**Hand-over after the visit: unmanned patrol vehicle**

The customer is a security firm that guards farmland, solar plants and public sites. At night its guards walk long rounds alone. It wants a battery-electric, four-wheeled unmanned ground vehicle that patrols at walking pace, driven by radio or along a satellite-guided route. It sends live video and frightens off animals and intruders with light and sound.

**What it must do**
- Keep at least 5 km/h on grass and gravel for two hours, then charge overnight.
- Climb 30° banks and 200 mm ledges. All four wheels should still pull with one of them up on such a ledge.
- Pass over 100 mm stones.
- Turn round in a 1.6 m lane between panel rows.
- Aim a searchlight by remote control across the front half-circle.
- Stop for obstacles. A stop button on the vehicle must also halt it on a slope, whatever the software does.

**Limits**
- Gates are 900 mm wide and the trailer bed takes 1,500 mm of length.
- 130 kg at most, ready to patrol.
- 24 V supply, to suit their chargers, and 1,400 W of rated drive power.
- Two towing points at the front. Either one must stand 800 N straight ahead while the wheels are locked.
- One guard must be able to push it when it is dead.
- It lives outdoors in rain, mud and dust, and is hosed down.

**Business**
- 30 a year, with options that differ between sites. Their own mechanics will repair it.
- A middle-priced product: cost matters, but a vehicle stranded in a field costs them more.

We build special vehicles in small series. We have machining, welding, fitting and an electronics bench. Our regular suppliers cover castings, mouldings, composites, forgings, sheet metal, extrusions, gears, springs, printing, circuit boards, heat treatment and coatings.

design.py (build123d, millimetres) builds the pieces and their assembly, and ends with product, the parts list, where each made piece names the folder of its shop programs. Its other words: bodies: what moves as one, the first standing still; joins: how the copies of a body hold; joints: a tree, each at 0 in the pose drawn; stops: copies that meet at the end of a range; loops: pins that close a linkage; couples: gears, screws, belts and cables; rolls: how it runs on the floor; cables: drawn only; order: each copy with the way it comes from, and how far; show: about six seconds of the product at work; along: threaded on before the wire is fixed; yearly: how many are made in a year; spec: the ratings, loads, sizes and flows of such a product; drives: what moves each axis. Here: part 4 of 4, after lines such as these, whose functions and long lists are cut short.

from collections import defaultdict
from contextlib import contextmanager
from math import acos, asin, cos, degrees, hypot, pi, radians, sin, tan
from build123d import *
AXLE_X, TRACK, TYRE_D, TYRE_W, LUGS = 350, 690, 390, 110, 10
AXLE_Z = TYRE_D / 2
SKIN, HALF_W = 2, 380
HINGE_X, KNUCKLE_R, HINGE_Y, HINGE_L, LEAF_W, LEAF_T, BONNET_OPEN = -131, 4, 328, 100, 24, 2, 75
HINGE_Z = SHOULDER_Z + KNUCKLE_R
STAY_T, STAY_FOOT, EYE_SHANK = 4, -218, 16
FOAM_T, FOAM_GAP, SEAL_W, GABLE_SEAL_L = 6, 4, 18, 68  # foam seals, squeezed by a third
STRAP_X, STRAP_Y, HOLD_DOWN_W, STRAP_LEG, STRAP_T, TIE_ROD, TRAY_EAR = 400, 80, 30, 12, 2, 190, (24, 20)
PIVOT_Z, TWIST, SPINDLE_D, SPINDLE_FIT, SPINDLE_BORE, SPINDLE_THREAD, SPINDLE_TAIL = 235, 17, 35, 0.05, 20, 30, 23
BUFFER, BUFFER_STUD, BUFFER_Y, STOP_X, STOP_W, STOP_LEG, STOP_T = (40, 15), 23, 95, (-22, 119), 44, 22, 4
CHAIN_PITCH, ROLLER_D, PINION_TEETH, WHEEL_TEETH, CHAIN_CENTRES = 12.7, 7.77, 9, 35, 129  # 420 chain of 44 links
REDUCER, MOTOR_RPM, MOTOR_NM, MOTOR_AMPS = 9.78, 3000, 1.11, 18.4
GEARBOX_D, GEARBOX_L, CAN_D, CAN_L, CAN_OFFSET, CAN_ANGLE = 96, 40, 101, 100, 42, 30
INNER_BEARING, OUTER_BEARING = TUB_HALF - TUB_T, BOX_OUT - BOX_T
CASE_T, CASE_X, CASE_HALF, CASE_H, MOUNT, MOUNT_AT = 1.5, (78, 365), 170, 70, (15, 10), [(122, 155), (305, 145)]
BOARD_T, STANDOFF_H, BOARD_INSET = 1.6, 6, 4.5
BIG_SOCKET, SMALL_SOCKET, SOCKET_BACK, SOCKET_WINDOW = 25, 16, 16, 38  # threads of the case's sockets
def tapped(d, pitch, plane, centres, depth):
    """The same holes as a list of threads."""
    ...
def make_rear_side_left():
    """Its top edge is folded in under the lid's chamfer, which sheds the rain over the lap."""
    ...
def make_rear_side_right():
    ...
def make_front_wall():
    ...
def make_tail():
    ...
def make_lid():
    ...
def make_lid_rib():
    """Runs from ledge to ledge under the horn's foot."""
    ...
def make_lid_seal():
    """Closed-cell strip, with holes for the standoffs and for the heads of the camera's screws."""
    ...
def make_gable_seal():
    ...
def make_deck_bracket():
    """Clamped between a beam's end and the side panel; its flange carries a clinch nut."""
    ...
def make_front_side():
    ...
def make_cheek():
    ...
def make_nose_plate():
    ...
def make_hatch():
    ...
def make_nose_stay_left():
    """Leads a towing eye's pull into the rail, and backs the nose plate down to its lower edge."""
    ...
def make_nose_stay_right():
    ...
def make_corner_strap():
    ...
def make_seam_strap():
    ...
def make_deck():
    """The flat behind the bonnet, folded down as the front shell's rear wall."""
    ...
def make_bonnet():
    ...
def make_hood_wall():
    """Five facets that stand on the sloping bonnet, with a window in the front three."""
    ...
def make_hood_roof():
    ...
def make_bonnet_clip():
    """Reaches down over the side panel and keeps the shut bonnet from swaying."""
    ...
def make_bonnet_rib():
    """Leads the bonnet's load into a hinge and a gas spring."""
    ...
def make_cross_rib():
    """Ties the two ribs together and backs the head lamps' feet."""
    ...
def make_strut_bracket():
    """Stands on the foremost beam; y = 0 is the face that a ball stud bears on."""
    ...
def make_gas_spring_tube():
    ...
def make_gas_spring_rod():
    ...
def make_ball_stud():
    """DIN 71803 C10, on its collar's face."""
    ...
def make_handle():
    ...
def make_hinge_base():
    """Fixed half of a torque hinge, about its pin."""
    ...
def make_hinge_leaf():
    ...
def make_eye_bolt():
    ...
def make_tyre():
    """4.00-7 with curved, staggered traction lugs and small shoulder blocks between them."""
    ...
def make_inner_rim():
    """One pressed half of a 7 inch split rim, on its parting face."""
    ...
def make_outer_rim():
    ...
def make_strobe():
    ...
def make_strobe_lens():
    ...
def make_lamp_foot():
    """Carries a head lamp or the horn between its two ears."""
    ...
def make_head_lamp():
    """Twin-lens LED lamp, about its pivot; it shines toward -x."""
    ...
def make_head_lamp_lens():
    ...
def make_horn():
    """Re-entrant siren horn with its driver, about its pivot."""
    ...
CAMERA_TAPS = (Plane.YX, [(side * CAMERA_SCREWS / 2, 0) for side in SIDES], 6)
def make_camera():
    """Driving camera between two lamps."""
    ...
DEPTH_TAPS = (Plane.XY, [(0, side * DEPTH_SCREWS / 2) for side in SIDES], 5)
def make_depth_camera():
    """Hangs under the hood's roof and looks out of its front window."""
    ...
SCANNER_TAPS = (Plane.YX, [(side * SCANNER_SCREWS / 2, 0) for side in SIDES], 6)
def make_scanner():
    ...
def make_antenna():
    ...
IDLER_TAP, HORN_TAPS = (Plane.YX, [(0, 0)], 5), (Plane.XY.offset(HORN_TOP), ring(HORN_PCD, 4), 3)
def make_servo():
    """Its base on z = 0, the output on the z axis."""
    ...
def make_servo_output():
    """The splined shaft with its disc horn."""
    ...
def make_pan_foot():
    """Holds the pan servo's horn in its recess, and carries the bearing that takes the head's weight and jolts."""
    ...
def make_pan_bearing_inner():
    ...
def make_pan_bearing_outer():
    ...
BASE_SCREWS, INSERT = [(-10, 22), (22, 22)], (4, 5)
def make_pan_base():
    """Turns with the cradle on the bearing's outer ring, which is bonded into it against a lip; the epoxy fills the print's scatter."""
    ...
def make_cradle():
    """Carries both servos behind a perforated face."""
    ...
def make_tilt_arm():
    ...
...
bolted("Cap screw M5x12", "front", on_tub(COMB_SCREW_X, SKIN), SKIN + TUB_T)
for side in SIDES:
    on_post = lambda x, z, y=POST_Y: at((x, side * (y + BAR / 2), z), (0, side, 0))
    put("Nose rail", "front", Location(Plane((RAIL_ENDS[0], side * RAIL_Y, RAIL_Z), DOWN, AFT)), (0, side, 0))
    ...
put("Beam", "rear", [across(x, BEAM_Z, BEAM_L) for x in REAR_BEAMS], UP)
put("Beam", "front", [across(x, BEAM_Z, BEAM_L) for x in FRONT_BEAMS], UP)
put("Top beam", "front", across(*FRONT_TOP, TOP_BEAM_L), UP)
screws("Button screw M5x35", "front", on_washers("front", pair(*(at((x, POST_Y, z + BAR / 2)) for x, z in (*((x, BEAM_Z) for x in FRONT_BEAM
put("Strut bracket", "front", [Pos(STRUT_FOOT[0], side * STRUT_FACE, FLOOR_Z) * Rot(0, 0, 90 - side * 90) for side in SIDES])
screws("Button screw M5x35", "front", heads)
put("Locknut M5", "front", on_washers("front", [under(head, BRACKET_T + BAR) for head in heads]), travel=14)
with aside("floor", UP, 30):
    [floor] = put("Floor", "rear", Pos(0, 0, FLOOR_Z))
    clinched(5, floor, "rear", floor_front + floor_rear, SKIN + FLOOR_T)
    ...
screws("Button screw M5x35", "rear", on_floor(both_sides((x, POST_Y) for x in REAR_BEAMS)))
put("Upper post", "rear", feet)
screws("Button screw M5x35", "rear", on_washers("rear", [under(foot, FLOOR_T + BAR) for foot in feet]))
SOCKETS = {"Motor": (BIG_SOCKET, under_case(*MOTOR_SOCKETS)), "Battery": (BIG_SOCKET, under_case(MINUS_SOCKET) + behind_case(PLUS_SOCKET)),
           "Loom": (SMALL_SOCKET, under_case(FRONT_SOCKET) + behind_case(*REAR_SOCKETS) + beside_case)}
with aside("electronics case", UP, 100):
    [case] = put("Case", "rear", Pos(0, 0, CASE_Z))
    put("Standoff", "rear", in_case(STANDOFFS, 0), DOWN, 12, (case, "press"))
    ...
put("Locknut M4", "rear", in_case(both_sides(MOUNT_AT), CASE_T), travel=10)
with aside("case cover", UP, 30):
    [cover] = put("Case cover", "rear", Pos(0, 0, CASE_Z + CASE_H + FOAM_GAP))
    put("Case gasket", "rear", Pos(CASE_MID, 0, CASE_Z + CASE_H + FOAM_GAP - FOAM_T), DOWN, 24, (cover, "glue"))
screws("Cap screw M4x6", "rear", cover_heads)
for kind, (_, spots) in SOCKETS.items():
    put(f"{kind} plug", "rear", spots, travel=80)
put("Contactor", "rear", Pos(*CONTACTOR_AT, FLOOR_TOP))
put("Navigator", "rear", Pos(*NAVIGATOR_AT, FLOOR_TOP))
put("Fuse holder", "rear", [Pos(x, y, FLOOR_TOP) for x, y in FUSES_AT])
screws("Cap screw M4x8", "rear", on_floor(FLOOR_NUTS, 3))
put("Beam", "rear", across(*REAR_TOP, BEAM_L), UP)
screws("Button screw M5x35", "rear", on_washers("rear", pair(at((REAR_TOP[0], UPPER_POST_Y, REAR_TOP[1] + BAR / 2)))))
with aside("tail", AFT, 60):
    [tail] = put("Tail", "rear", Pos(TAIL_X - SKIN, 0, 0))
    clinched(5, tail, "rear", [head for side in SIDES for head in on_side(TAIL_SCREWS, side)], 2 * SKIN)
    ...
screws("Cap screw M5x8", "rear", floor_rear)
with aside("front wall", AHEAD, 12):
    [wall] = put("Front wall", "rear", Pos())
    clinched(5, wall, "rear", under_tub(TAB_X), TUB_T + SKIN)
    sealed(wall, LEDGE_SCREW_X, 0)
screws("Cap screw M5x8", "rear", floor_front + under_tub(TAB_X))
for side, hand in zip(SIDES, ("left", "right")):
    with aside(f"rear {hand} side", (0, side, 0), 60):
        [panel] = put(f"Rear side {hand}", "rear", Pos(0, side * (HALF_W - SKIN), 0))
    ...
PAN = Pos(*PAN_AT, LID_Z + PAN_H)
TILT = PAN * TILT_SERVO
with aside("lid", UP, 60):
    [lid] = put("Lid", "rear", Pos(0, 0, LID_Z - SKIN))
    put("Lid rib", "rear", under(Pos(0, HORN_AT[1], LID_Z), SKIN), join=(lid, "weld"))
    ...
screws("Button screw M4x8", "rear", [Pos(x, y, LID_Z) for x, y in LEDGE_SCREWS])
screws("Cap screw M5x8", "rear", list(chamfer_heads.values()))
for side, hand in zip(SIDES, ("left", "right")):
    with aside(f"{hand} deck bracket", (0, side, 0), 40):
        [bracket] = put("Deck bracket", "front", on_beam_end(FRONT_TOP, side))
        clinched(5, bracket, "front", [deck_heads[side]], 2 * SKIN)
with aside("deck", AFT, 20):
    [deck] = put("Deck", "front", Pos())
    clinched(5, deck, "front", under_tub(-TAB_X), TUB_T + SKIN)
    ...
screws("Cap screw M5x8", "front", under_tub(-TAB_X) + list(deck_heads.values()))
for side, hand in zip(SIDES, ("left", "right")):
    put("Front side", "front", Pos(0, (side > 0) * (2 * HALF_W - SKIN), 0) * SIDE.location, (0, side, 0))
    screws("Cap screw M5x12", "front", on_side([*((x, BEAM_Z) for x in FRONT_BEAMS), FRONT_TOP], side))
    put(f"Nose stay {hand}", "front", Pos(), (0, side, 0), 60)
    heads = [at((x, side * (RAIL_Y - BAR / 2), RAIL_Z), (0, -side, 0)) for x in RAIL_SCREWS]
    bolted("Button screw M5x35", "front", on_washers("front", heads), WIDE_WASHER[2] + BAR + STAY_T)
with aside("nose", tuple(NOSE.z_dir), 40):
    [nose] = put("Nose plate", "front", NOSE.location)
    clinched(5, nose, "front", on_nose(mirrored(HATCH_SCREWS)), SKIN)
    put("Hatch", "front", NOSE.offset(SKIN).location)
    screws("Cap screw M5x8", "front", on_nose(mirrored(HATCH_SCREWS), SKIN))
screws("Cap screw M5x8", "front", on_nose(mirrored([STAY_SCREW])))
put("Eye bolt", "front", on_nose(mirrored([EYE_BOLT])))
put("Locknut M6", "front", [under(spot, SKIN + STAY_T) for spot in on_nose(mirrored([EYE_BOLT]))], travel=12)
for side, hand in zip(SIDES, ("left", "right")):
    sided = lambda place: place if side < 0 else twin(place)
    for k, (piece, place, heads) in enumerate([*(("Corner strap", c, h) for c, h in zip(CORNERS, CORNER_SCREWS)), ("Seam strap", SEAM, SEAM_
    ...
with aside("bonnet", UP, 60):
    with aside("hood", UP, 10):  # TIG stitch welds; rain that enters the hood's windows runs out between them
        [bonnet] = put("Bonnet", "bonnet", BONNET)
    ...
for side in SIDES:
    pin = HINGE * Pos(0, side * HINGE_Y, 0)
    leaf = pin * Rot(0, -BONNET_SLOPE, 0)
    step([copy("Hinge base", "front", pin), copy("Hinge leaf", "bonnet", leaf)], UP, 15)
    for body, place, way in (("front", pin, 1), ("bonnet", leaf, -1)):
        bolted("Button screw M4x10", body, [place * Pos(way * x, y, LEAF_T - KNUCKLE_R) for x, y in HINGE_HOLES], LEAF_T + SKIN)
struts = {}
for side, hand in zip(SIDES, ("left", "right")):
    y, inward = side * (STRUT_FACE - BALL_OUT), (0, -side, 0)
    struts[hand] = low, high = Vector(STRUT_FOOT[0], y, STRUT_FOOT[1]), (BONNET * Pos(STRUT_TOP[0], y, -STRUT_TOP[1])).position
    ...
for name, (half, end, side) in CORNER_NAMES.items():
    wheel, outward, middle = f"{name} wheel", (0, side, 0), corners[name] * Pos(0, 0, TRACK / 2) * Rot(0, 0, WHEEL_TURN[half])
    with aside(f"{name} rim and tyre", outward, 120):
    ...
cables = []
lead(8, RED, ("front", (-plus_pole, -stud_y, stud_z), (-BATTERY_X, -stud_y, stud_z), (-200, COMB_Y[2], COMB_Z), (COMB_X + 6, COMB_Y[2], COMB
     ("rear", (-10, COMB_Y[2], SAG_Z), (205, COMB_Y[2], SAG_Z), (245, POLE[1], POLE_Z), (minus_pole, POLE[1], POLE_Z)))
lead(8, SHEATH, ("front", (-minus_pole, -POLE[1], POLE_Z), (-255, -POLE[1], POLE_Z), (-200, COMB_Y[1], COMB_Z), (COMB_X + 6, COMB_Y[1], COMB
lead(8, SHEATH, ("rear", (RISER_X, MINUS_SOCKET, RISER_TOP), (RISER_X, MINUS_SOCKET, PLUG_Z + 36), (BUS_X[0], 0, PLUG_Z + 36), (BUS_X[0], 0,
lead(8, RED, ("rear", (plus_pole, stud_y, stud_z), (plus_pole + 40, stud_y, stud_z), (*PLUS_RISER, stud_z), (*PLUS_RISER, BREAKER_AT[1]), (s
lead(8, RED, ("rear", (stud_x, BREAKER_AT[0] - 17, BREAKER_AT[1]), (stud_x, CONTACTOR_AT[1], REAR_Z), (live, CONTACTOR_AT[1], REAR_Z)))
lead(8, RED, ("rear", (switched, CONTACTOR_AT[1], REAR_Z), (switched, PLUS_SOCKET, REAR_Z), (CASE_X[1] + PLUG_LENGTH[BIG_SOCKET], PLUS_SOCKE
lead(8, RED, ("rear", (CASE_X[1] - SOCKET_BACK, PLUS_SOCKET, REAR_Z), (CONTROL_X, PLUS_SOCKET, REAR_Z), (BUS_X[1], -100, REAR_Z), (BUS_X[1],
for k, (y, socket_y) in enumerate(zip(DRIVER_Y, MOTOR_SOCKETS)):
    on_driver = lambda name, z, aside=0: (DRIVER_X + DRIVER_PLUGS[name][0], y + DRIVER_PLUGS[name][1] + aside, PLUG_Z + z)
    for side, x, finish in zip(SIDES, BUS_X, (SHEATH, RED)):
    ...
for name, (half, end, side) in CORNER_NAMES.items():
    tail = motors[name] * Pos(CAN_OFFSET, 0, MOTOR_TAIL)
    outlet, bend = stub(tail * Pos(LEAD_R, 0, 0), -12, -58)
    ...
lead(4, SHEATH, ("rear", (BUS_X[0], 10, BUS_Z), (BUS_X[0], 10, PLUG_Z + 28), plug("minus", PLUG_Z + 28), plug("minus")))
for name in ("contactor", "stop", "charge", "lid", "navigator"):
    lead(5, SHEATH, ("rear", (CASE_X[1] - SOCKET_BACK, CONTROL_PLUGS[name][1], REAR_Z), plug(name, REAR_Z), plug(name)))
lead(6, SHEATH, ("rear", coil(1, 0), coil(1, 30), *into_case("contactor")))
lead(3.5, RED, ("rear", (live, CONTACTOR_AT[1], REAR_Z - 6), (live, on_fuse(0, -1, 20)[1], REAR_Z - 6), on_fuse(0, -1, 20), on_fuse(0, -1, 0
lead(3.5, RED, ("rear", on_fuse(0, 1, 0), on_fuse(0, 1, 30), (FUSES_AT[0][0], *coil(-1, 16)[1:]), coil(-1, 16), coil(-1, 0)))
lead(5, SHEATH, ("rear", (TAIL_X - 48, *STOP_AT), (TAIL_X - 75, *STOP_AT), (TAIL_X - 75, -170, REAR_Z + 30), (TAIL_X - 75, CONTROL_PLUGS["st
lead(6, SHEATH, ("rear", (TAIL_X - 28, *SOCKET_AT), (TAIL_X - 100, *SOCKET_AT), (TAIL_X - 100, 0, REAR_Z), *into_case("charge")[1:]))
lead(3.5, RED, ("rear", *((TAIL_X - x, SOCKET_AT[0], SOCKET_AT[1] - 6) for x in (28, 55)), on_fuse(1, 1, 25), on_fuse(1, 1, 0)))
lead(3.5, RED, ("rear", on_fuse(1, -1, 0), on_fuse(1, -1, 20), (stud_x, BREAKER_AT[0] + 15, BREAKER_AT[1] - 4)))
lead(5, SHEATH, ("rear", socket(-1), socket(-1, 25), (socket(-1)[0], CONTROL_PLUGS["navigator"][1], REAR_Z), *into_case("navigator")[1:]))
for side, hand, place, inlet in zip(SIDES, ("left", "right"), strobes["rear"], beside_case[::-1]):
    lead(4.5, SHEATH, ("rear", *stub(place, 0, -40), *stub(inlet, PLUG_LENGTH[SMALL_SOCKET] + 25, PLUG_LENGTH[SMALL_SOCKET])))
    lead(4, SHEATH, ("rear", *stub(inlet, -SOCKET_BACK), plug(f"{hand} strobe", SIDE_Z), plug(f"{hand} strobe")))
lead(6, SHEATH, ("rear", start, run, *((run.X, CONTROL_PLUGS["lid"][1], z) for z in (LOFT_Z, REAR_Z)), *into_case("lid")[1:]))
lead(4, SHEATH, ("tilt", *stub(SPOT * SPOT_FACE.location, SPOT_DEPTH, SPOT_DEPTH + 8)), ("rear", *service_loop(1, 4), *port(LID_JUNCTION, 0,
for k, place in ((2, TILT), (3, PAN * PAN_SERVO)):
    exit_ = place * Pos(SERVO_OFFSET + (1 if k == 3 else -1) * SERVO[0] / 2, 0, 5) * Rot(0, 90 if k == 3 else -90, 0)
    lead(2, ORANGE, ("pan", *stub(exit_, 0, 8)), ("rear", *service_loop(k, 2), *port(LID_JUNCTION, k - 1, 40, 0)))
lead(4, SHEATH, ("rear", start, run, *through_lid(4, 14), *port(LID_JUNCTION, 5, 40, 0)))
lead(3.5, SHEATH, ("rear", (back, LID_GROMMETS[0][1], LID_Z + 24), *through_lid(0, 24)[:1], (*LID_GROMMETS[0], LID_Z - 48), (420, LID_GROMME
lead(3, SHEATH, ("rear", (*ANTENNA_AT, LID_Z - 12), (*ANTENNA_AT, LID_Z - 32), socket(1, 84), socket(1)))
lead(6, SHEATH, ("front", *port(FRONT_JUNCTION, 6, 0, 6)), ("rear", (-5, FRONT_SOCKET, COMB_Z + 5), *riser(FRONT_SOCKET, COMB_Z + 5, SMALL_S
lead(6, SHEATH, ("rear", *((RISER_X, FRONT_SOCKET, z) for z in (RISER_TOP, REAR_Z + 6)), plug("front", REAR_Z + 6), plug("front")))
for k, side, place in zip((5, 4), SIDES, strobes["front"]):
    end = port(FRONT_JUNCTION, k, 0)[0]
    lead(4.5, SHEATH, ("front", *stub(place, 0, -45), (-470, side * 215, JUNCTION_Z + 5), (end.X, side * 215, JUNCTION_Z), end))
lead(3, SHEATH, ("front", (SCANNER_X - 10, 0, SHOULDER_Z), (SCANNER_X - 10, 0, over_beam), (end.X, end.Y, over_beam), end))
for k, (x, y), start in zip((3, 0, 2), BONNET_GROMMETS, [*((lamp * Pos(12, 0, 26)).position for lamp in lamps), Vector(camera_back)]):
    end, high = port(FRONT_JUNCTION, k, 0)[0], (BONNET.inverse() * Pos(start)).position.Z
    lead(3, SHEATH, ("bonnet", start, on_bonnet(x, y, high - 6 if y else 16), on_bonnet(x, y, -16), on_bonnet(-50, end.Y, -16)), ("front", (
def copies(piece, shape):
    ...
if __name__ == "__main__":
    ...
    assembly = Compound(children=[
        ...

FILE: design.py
        *copies("Freewheel lever", make_freewheel_lever()),  # Freewheel lever
        *copies("Motor brake", make_motor_brake()),  # Motor brake
        *copies("Motor encoder", make_motor_encoder()),  # Motor encoder

        *copies("Motor plate", make_motor_plate()),  # Motor plate
        *copies("Flange bearing", make_flange_bearing()),  # Flange bearing
        *copies("Bearing ring", make_bearing_ring()),  # Bearing ring
        *copies("Axle sleeve", make_axle_sleeve()),  # Axle sleeve
        *copies("Shim", make_shim()),  # Shim
        *copies("Axle", make_axle()),  # Axle
        *copies("Key", make_key()),  # Key
        *copies("Hub", make_hub()),  # Hub
        *copies("Wheel sprocket", make_wheel_sprocket()),  # Wheel sprocket
        *copies("Chain", make_chain()),  # Chain
        *copies("Chain guard", make_chain_guard()),  # Chain guard
        *copies("Battery", make_battery()),  # Battery
        *copies("Pole fuse", make_pole_fuse()),  # Pole fuse
        *copies("Pole boot", make_pole_boot()),  # Pole boot
        *copies("Fuse cover", make_fuse_cover()),  # Fuse cover
        *copies("Tie rod", make_tie_rod()),  # Tie rod
        *copies("Battery strap", make_battery_strap()),  # Battery strap
        *copies("Battery pad", make_battery_pad()),  # Battery pad
        *copies("Battery door", make_battery_door()),  # Battery door
        *copies("Cable comb", make_cable_comb()),  # Cable comb
        *copies("Grommet", make_grommet()),  # Grommet
        *copies("Nose rail", make_nose_rail()),  # Nose rail
        *copies("Diagonal", make_diagonal()),  # Diagonal
        *copies("Wide washer", make_wide_washer()),  # Wide washer
        *copies("Beam", make_beam()),  # Beam
        *copies("Top beam", make_top_beam()),  # Top beam
        *copies("Strut bracket", make_strut_bracket()),  # Strut bracket
        *copies("Floor", make_floor()),  # Floor
        *copies("Rubber mount", make_rubber_mount()),  # Rubber mount
        *copies("Upper post", make_upper_post()),  # Upper post
        *copies("Case", make_case()),  # Case
        *copies("Standoff", make_standoff(3, STANDOFF_H)),  # Standoff
        *copies("Motor socket", make_socket(BIG_SOCKET)),  # Motor socket
        *copies("Motor plug", make_plug(BIG_SOCKET)),  # Motor plug
        *copies("Battery socket", make_socket(BIG_SOCKET)),  # Battery socket
        *copies("Battery plug", make_plug(BIG_SOCKET)),  # Battery plug
        *copies("Loom socket", make_socket(SMALL_SOCKET)),  # Loom socket
        *copies("Loom plug", make_plug(SMALL_SOCKET)),  # Loom plug
        *copies("Panel nut M25", make_panel_nut(BIG_SOCKET, 30)),  # Panel nut M25
        *copies("Panel nut M16", make_panel_nut(SMALL_SOCKET, 20)),  # Panel nut M16
        *copies("Gap pad", make_gap_pad()),  # Gap pad
        *copies("Driver board", make_driver_board()),  # Driver board
        *copies("Control board", make_control_board()),  # Control board
        *copies("Bus bar", make_bus_bar()),  # Bus bar
        *copies("Case cover", make_case_cover()),  # Case cover
        *copies("Case gasket", make_case_gasket()),  # Case gasket
        *copies("Contactor", make_contactor()),  # Contactor
        *copies("Navigator", make_navigator()),  # Navigator
        *copies("Fuse holder", make_fuse_holder()),  # Fuse holder
        *copies("Tail", make_tail()),  # Tail
        *copies("Stop button", make_stop_button()),  # Stop button
        *copies("Panel nut M22", make_panel_nut(22, 27)),  # Panel nut M22
        *copies("Charge socket", make_charge_socket()),  # Charge socket
        *copies("Breaker", make_breaker()),  # Breaker
        *copies("Lid seal", make_lid_seal()),  # Lid seal
        *copies("Front wall", make_front_wall()),  # Front wall
        *copies("Gable seal", make_gable_seal()),  # Gable seal
        *copies("Lid standoff", make_standoff(4, SKIN + FOAM_GAP)),  # Lid standoff
        *copies("Rear side left", make_rear_side_left()),  # Rear side left
        *copies("Strobe", make_strobe()),  # Strobe
        *copies("Strobe lens", make_strobe_lens()),  # Strobe lens
        *copies("Rear side right", make_rear_side_right()),  # Rear side right
        *copies("Lid", make_lid()),  # Lid
        *copies("Sealing grommet", make_sealing_grommet()),  # Sealing grommet
        *copies("Pan foot", make_pan_foot()),  # Pan foot
        *copies("Pan base", make_pan_base()),  # Pan base
        *copies("Pan bearing inner", make_pan_bearing_inner()),  # Pan bearing inner
        *copies("Pan bearing outer", make_pan_bearing_outer()),  # Pan bearing outer
        *copies("Insert M3", make_insert()),  # Insert M3
        *copies("Cradle", make_cradle()),  # Cradle
        *copies("Servo", make_servo()),  # Servo
        *copies("Servo output", make_servo_output()),  # Servo output
        *copies("Tilt arm", make_tilt_arm()),  # Tilt arm
        *copies("Spotlight", make_spotlight()),  # Spotlight
        *copies("Spotlight lens", make_spotlight_lens()),  # Spotlight lens
        *copies("Bezel screw", make_bezel_screw()),  # Bezel screw
        *copies("Idler bush", make_idler_bush()),  # Idler bush
        *copies("Camera", make_camera()),  # Camera
        *copies("Camera lamp", make_head_lamp_lens()),  # Camera lamp
        *copies("Lid rib", make_lid_rib()),  # Lid rib
        *copies("Lamp foot", make_lamp_foot()),  # Lamp foot
        *copies("Horn", make_horn()),  # Horn
        *copies("Antenna", make_antenna()),  # Antenna
        *copies("Panel nut M12", make_panel_nut(12, 17)),  # Panel nut M12
        *copies("Junction box", make_junction_box()),  # Junction box
        *copies("Deck bracket", make_deck_bracket()),  # Deck bracket
        *copies("Deck", make_deck()),  # Deck
        *copies("Scanner", make_scanner()),  # Scanner
        *copies("Front side", make_front_side()),  # Front side
        *copies("Nose stay left", make_nose_stay_left()),  # Nose stay left
        *copies("Nose stay right", make_nose_stay_right()),  # Nose stay right
        *copies("Nose plate", make_nose_plate()),  # Nose plate
        *copies("Hatch", make_hatch()),  # Hatch
        *copies("Eye bolt", make_eye_bolt()),  # Eye bolt
        *copies("Corner strap", make_corner_strap()),  # Corner strap
        *copies("Seam strap", make_seam_strap()),  # Seam strap
        *copies("Cheek", make_cheek()),  # Cheek
        *copies("Bonnet", make_bonnet()),  # Bonnet
        *copies("Hood wall", make_hood_wall()),  # Hood wall
        *copies("Hood roof", make_hood_roof()),  # Hood roof
        *copies("Bonnet rib", make_bonnet_rib()),  # Bonnet rib
        *copies("Cross rib", make_cross_rib()),  # Cross rib
        *copies("Bonnet clip", make_bonnet_clip()),  # Bonnet clip
        *copies("Depth camera", make_depth_camera()),  # Depth camera
        *copies("Handle", make_handle()),  # Handle
        *copies("Head lamp", make_head_lamp()),  # Head lamp
        *copies("Head lamp lens", make_head_lamp_lens()),  # Head lamp lens
        *copies("Hinge base", make_hinge_base()),  # Hinge base
        *copies("Hinge leaf", make_hinge_leaf()),  # Hinge leaf
        *copies("Gas spring rod", make_gas_spring_rod()),  # Gas spring rod
        *copies("Gas spring tube", make_gas_spring_tube()),  # Gas spring tube
        *copies("Ball stud", make_ball_stud()),  # Ball stud
        *copies("Wheel spacer", make_wheel_spacer()),  # Wheel spacer
        *copies("Tyre", make_tyre()),  # Tyre
        *copies("Inner rim", make_inner_rim()),  # Inner rim
        *copies("Outer rim", make_outer_rim()),  # Outer rim
        *copies("Bolt M10x30", make_bolt(10, 30)),  # Bolt M10x30
        *copies("Bolt M10x35", make_bolt(10, 35)),  # Bolt M10x35
        *copies("Bolt M10x90", make_bolt(10, 90)),  # Bolt M10x90
        *copies("Bolt M6x30", make_bolt(6, 30)),  # Bolt M6x30
        *copies("Bolt M8x16", make_bolt(8, 16)),  # Bolt M8x16
        *copies("Button screw M3x10", make_button_screw(3, 10)),  # Button screw M3x10
        *copies("Button screw M3x12", make_button_screw(3, 12)),  # Button screw M3x12
        *copies("Button screw M3x5", make_button_screw(3, 5)),  # Button screw M3x5
        *copies("Button screw M3x6", make_button_screw(3, 6)),  # Button screw M3x6
        *copies("Button screw M4x10", make_button_screw(4, 10)),  # Button screw M4x10
        *copies("Button screw M4x8", make_button_screw(4, 8)),  # Button screw M4x8
        *copies("Button screw M5x35", make_button_screw(5, 35)),  # Button screw M5x35
        *copies("Button screw M5x40", make_button_screw(5, 40)),  # Button screw M5x40
        *copies("Button screw M5x50", make_button_screw(5, 50)),  # Button screw M5x50
        *copies("Button screw M6x16", make_button_screw(6, 16)),  # Button screw M6x16
        *copies("Cap screw M4x10", make_cap_screw(4, 10)),  # Cap screw M4x10
        *copies("Cap screw M4x6", make_cap_screw(4, 6)),  # Cap screw M4x6
        *copies("Cap screw M4x8", make_cap_screw(4, 8)),  # Cap screw M4x8
        *copies("Cap screw M5x12", make_cap_screw(5, 12)),  # Cap screw M5x12
        *copies("Cap screw M5x55", make_cap_screw(5, 55)),  # Cap screw M5x55
        *copies("Cap screw M5x8", make_cap_screw(5, 8)),  # Cap screw M5x8
        *copies("Cap screw M6x10", make_cap_screw(6, 10)),  # Cap screw M6x10
        *copies("Cap screw M6x16", make_cap_screw(6, 16)),  # Cap screw M6x16
        *copies("Clinch nut M4", make_clinch_nut(4)),  # Clinch nut M4
        *copies("Clinch nut M5", make_clinch_nut(5)),  # Clinch nut M5
        *copies("Locknut M10", make_locknut(10)),  # Locknut M10
        *copies("Locknut M16", make_locknut(16)),  # Locknut M16
        *copies("Locknut M3", make_locknut(3)),  # Locknut M3
        *copies("Locknut M4", make_locknut(4)),  # Locknut M4
        *copies("Locknut M5", make_locknut(5)),  # Locknut M5
        *copies("Locknut M6", make_locknut(6)),  # Locknut M6
        *copies("Locknut M8", make_locknut(8)),  # Locknut M8
        *copies("Nut M6", make_nut()),  # Nut M6
        *copies("Washer M10", make_washer(10)),  # Washer M10
        *copies("Washer M16", make_washer(16)),  # Washer M16
        *copies("Washer M6", make_washer(6)),  # Washer M6
    ])

BLACK, GREY, ALUMINIUM, STEEL, S355 = "black paint", "#a3a19c paint", "aluminium 5052-H32", "mild steel S235", "structural steel S355"
MADE = {
    (ALUMINIUM, GREY): ["Rear side left", "Rear side right", "Front wall", "Tail", "Lid", "Lid rib"],
    (ALUMINIUM, BLACK): ["Front side", "Cheek", "Nose plate", "Hatch", "Deck", "Bonnet", "Hood wall", "Hood roof", "Bonnet clip", "Bonnet rib", "Cross rib", "Cradle", "Tilt arm", "Floor", "Cable comb", "Battery door", "Diagonal"],
    (ALUMINIUM, "aluminium"): ["Deck bracket", "Corner strap", "Seam strap"],
    (ALUMINIUM, "black anodised"): ["Case", "Case cover"],
    (S355, BLACK): ["Tub", "Bulkhead", "Axle box", "Stop rail", "Battery tray", "Tub brace", "Pivot housing", "Pivot sleeve", "Battery strap", "Motor plate", "Nose stay left", "Nose stay right", "Strut bracket", "Lamp foot"],
    (S355, "zinc steel"): ["Axle sleeve"],
    ("alloy steel 42CrMo4", "zinc steel"): ["Pivot spindle", "Thrust washer", "Axle"],
    ("wear steel 450 HB", "blackened steel"): ["Wheel sprocket"],
    ("aluminium 6063-T6", "aluminium"): ["Beam", "Top beam", "Post", "Tall post", "Upper post", "Nose rail"],
    ("aluminium 7075-T6", "black anodised"): ["Hub"],
    ("aluminium 6061-T6", "black anodised"): ["Pan foot", "Wheel spacer"],
    ("phosphor bronze", "bronze"): ["Pivot bush"],
    ("brass C360", "brass"): ["Idler bush"],
    ("stainless steel 304", "stainless steel"): ["Handle"],
    ("PA12", "black plastic"): ["Chain guard", "Pan base"],
    ("foam", "black rubber"): ["Lid seal", "Gable seal", "Battery pad", "Case gasket"],
    ("FR4", "green"): ["Driver board", "Control board"],
}
STANDARDS = {"Cap screw": "ISO4762", "Button screw": "ISO7380", "Bolt": "ISO4017", "Locknut": "ISO10511", "Nut": "ISO4032", "Washer": "ISO7089", "Clinch nut": "CLINCH"}
MOTOR = "brushed DC gear motor 24 V 350 W 3000 rpm 18.4 A, IP65, 9.78:1 reducer with freewheel lever, sprocket 9 T; 2 N m spring brake and Hall encoder on its second shaft end"
BEARING, SERVO_NAME, TORQUE_HINGE = "flange bearing UCFL204, sealed", "digital servo 6 V 2 N m 2.2 A, waterproof", "torque hinge 100 mm 5 N m"
GAS_SPRING = "gas spring 6/15 with ball studs, 60 N, 275 long, 100 stroke"
HIGH_TENSILE = ("Bolt", "Cap screw M6x16", "Nut M6", "Locknut M8", "Locknut M10", "Locknut M16", "Washer M10", "Washer M16")  # class 10.9 in zinc flake, the M10 bolts tightened to 40 N m; the rest is A2
STROBE_NAME, LAMP_NAME, SPOT_NAME, CAMERA_NAME = "LED strobe 24 V 4 W", "LED head lamp 24 V 10 W", "LED spotlight 24 V 40 W", "driving camera 12 V 4 W with two lamps"


def unit(name, material, finish, grams, threads=()):
    return {"bought": name, "material": material, "finish": finish, "grams": grams, "threads": list(threads)}


def thread(d, pitch, start, end, male=True):
    return {"male": male, "d": d, "pitch": pitch, "from": (0, 0, start), "to": (0, 0, end)}


pieces = {name: {"folder": name.lower().replace(" ", "_"), "material": material, "finish": finish} for (material, finish), names in MADE.items() for name in names}
pieces |= {name: {"bought": f"{STANDARDS[kind]} {size}", "finish": "zinc steel" if name.startswith(HIGH_TENSILE) else "stainless steel"} for name in places for kind, _, size in [name.rpartition(" ")] if kind in STANDARDS}
pieces |= {
    "Tyre": unit("lug tyre 4.00-7 2 PR with tube", "rubber NR", "#2e2b28 rubber", 2100),
    "Outer rim": unit("split rim 7 inch, valve half", STEEL, BLACK, 530),
    "Inner rim": unit("split rim 7 inch, plain half", STEEL, BLACK, 520),
    "Gear motor": unit(MOTOR, "steel", BLACK, 1650, tapped(6, 1, *MOTOR_TAPS)),
    "Motor shaft": unit(MOTOR, "steel", "steel", 350),
    "Armature": unit(MOTOR, "steel", "steel", 800),
    "Motor brake": unit(MOTOR, "steel", BLACK, 340),
    "Motor encoder": unit(MOTOR, "PA6-GF30", "black plastic", 25),
    "Freewheel lever": unit(MOTOR, "steel", "blackened steel", 25),
    "Chain": unit("roller chain 420, 44 links", "steel", "blackened steel", 310),
    "Flange bearing": unit(BEARING, "cast iron", "#27364a paint", 370),
    "Bearing ring": unit(BEARING, "bearing steel 100Cr6", "steel", 80),
    "Key": unit("parallel key DIN 6885 A 6x6x32", "steel C45", "steel", 9),
    "Pivot nut": unit("self-locking shaft nut GUK M30x1.5", "steel", "zinc steel", 60, [thread(SPINDLE_THREAD, 1.5, 0, 11, False)]),
    "Wiper": unit("V-ring V-50A", "rubber NBR", "black rubber", 4),
    "Cross pin": unit("slotted spring pin ISO 8752 10x50", "spring steel", "zinc steel", 19),
    "Shim": unit("shim ring DIN 988 20x28x0.5", "stainless steel 304", "stainless steel", 1.2),
    "Wide washer": unit("wide washer ISO 7093 5.3x15x1.2", "stainless steel 304", "stainless steel", 1.5),
    "Grease nipple": unit("grease nipple DIN 71412 A M6", "steel", "zinc steel", 3, [thread(6, 1, 0, -4.5)]),
    "Buffer": unit("rubber buffer 40x15 with M8 stud", "rubber NR", "black rubber", 50, [thread(8, 1.25, 0, -BUFFER_STUD)]),
    "Battery": unit("sealed lead-acid battery 12 V 35 Ah", "ABS", "black plastic", 10500, tapped(6, 1, *POLE_TAPS)),
    "Pole fuse": unit("battery terminal fuse 125 A 58 V with holder", "copper", "red plastic", 45),
    "Pole boot": unit("battery terminal boot for 16 mm2", "rubber EPDM", "black rubber", 4),
    "Fuse cover": unit("insulating cover for a terminal fuse", "rubber EPDM", "red rubber", 12),
    "Tie rod": {"bought": f"ROD M6x{TIE_ROD}", "finish": "stainless steel"},
    "Weld nut M6": unit("hexagon weld nut DIN 929 M6", STEEL, BLACK, 3, [thread(6, 1, -0.8, WELD_NUT[1], False)]),
    "Gap pad": unit("thermal gap pad 5 mm, 3 W/mK, very soft, self-adhesive", "silicone", "#7f9bb5 rubber", 23),
    "Fuse holder": unit("in-line holder with blade fuse 20 A 32 V", "PA6", "black plastic", 20),
    "Breaker": unit("circuit breaker 100 A 48 V with switch lever", "PBT-GF30", "black plastic", 130, tapped(5, 0.8, *BREAKER_TAPS)),
    "Contactor": unit("DC contactor 150 A, coil 24 V 4 W", "PBT-GF30", "black plastic", 350),
    "Bus bar": unit("insulated bus bar 150 A, 14 ways", "brass", "brass", 190),
    "Stop button": unit("emergency stop switch 22 mm, latching, 24 V 6 A", "PA6", "red plastic", 70, [thread(22, 1.5, 0, -14)]),
    "Charge socket": unit("charging socket 24 V 20 A, three poles, with cap", "PA6", "black plastic", 35, [thread(22, 1.5, 0, -14)]),
    "Navigator": unit("navigation unit 12 V 8 W: autopilot, RTK receiver, radio, LTE", "aluminium", "dark grey paint", 420),
    "Antenna": unit("GNSS, LTE and 2.4 GHz antenna, stud mount", "ASA", "#a3a19c plastic", 90, [thread(12, 1, 0, -12)]),
    "Junction box": unit("sealed junction box with seven plugs and brass inserts, 24 V 10 A", "PC", "dark grey plastic", 160, tapped(4, 0.7, *JUNCTION_TAPS)),
    "Scanner": unit("planar laser scanner 5 V 1.5 W", "PC", "black plastic", 50, tapped(3, 0.5, *SCANNER_TAPS)),
    "Depth camera": unit("depth camera 5 V 3 W", "aluminium", BLACK, 75, tapped(3, 0.5, *DEPTH_TAPS)),
    "Camera": unit(CAMERA_NAME, "ABS", "black plastic", 80, tapped(3, 0.5, *CAMERA_TAPS)),
    "Camera lamp": unit(CAMERA_NAME, "PC", "#fff6dc plastic", 2),
    "Head lamp": unit(LAMP_NAME, "aluminium A380", BLACK, 130),
    "Head lamp lens": unit(LAMP_NAME, "PC", "white plastic", 2),
    "Spotlight": unit(SPOT_NAME, "aluminium A380", BLACK, 300, [t for holes in SPOT_TAPS for t in tapped(4, 0.7, *holes)]),
    "Spotlight lens": unit(SPOT_NAME, "PC", "#d8d23c plastic", 3),
    "Bezel screw": unit(SPOT_NAME, "stainless steel 304", "stainless steel", 0.3),
    "Strobe": unit(STROBE_NAME, "aluminium A380", BLACK, 35),
    "Strobe lens": unit(STROBE_NAME, "PC", "#c4cdf0 plastic", 6),
    "Horn": unit("siren horn 24 V 50 W", "ASA", "black plastic", 850),
    "Servo": unit(SERVO_NAME, "aluminium", "#7a1d3a paint", 55, tapped(3, 0.5, *IDLER_TAP)),
    "Servo output": unit(SERVO_NAME, "aluminium", "aluminium", 8, tapped(3, 0.5, *HORN_TAPS)),
    "Hinge base": unit(TORQUE_HINGE, "stainless steel 304", "stainless steel", 55),
    "Hinge leaf": unit(TORQUE_HINGE, "stainless steel 304", "stainless steel", 45),
    "Gas spring tube": unit(GAS_SPRING, "steel", BLACK, 80),
    "Gas spring rod": unit(GAS_SPRING, "steel", "blackened steel", 40),
    "Ball stud": unit(GAS_SPRING, "steel", "zinc steel", 9, [thread(6, 1, 0, -12)]),
    "Eye bolt": unit("eye bolt M6", "stainless steel 304", "stainless steel", 15, [thread(6, 1, 0, -EYE_SHANK)]),
    "Rubber mount": unit("rubber mount 15x10 with two M4 studs", "rubber NR", "black rubber", 7, [thread(4, 0.7, 0, -10), thread(4, 0.7, MOUNT[1], MOUNT[1] + 10)]),
    "Grommet": unit("split grommet for an 18 mm hole", "rubber EPDM", "black rubber", 1),
    "Sealing grommet": unit("split membrane grommet IP65 for a 15 mm hole", "rubber EPDM", "black rubber", 1),
    "Panel nut M25": unit("panel nut M25x1.5", "PA6", "black plastic", 3, [thread(BIG_SOCKET, 1.5, 0, 5, False)]),
    "Panel nut M16": unit("panel nut M16x1.5", "PA6", "black plastic", 2, [thread(SMALL_SOCKET, 1.5, 0, 5, False)]),
    "Panel nut M22": unit("panel nut M22x1.5", "PA6", "black plastic", 3, [thread(22, 1.5, 0, 5, False)]),
    "Panel nut M12": unit("panel nut M12x1", "brass", "brass", 5, [thread(12, 1, 0, 5, False)]),
    "Standoff": {"bought": f"STANDOFF M3x{STANDOFF_H}"},
    "Lid standoff": {"bought": f"STANDOFF M4x{SKIN + FOAM_GAP}"},
    "Insert M3": {"bought": f"INSERT M3x{INSERT[1]}"},
    "Pan bearing inner": {"bought": "BEARING 6805"},
    "Pan bearing outer": {"bought": "BEARING 6805"},
}

for kind, poles, grams in (("Motor", "2 x 50 A and 6 x 5 A", 35), ("Battery", "one pole of 120 A, coded plus or minus", 40), ("Loom", "up to 10 poles of 10 A, each pair coded", 12)):
    d = SOCKETS[kind][0]
    pieces[f"{kind} socket"] = unit(f"keyed panel socket M{d} IP67, {poles}", "PA6-GF30", "black plastic", grams, [thread(d, 1.5, 0, -9), thread(d, 1.5, 4, 13)])
    pieces[f"{kind} plug"] = unit(f"keyed cable plug M{d} IP67, {poles}", "PA6-GF30", "black plastic", grams, [thread(d, 1.5, 4, 13, False)])

# 1.11 N m x 38 x 0.85 = 36 N m at each wheel, 84 at the bridge's 43 A; 79 rpm is 5.8 km/h.
RATIO = REDUCER * WHEEL_TEETH / PINION_TEETH
WHEEL_NM = round(MOTOR_NM * RATIO * 0.85)
joints = [
    # The ground alone moves the twist: 17 degrees let one wheel climb 200 mm.
    {"name": "twist", "type": "hinge", "on": "rear", "moves": "front", "at": (0, 0, PIVOT_Z), "axis": AFT, "range": [-TWIST, TWIST], "holds_by": "load"},
    {"name": "bonnet", "type": "hinge", "on": "front", "moves": "bonnet", "at": (HINGE_X, 0, HINGE_Z), "axis": (0, 1, 0), "range": [0, BONNET_OPEN], "holds_by": ["Hinge base-1", "Hinge leaf-1"]},
    {"name": "pan", "type": "hinge", "on": "rear", "moves": "pan", "at": tuple(PAN.position), "axis": UP, "range": [-90, 90]},
    {"name": "tilt", "type": "hinge", "on": "pan", "moves": "tilt", "at": tuple(TILT.position), "axis": (0, 1, 0), "range": [-30, 60]},
]
loops = []
for hand, (low, high) in struts.items():
    rod, tube = f"{hand} gas spring rod", f"{hand} gas spring tube"
    joints.append({"name": f"{hand} gas spring swing", "type": "hinge", "on": "front", "moves": rod, "at": tuple(low), "axis": (0, 1, 0)})
    joints.append({"name": f"{hand} gas spring stroke", "type": "slide", "on": rod, "moves": tube, "at": tuple(low), "axis": tuple((high - low).normalized())})
    loops.append({"between": [tube, "bonnet"], "at": tuple(high), "axis": (0, 1, 0)})
drives = [{"joint": joint, "by": [f"Servo-{k}", f"Servo output-{k}"], "rated": 0.7, "peak": 2, "speed": 360} for k, joint in enumerate(("tilt", "pan"), 1)]
couples, wheels, lever_stops = [], [], []
for k, (name, (half, end, side)) in enumerate(CORNER_NAMES.items(), 1):
    for part, x in (("wheel", AXLE_X), ("pinion", AXLE_X - CHAIN_CENTRES)):
        joints.append({"name": f"{name} {part}", "type": "hinge", "on": half, "moves": f"{name} {part}", "at": (end * x, side * OUTER_BEARING, AXLE_Z), "axis": (0, -1, 0)})
    couples.append({"follows": f"{name} pinion", "drive": f"{name} wheel", "between": [f"Motor shaft-{k}", f"Wheel sprocket-{k}"], "belt": f"Chain-{k}"})
    can, lever = motors[name] * Pos(CAN_OFFSET, 0, -GEARBOX_L), motors[name] * LEVER_SEAT.location
    joints.append({"name": f"{name} armature", "type": "hinge", "on": half, "moves": f"{name} armature", "at": tuple(can.position), "axis": (0, -1, 0)})
    couples.append({"follows": f"{name} armature", "drive": f"{name} pinion", "ratio": -REDUCER, "between": [f"Armature-{k}", f"Motor shaft-{k}"], "unit": True})
    detent = [f"Gear motor-{k}", f"Freewheel lever-{k}"]
    joints.append({"name": f"{name} freewheel", "type": "hinge", "on": half, "moves": f"{name} lever", "at": tuple(lever.position), "axis": axis_of(lever), "range": [0, 90], "holds_by": detent})
    lever_stops += [{"joint": f"{name} freewheel", "at": angle, "between": detent} for angle in (0, 90)]
    drives.append({"joint": f"{name} wheel", "by": [f"Gear motor-{k}", f"Motor shaft-{k}"], "rated": WHEEL_NM, "peak": 84, "speed": round(6 * MOTOR_RPM / RATIO), "brake": True})
    wheels.append([f"{name} wheel", f"Tyre-{k}"])

product = {
    "name": "Four-wheel patrol vehicle with a rolling frame",
    "yearly": 30,
    "pieces": pieces,
    "bodies": dict(bodies),
    "joins": joins,
    "joints": joints,
    "stops": [
        {"joint": "twist", "at": -TWIST, "between": [stop_rails["front"][0], buffers[0]]},
        {"joint": "twist", "at": TWIST, "between": [stop_rails["front"][1], buffers[1]]},
        {"joint": "bonnet", "at": 0, "between": ["Bonnet-1", "Front side-1"]},
        {"joint": "bonnet", "at": BONNET_OPEN, "between": ["Gas spring tube-1", "Gas spring rod-1"]},
        *lever_stops,
    ],
    "loops": loops,
    "couples": couples,
    "drives": drives,
    "rolls": {"along": AHEAD, "wheels": wheels},
    "cables": cables,
    "order": order,
    "show": [
        {"move": {"roll": 600}, "seconds": 1.5},
        {"move": {"pan": 60, "tilt": -20}, "seconds": 0.8},
        {"light": True, "seconds": 0.4},
        {"move": {"pan": -60, "tilt": 30}, "seconds": 1.2},
        {"move": {"roll": 0, "pan": 0, "tilt": 0}, "seconds": 1.5},
    ],
    # Either eye may drag the vehicle on locked wheels
    "spec": {"grams": 100000, "size": [1300, 800, None], "volts": 24, "watts": 1400, "loads": [{"on": f"Eye bolt-{k}", "newtons": 800, "way": AHEAD} for k in (1, 2)]},
}
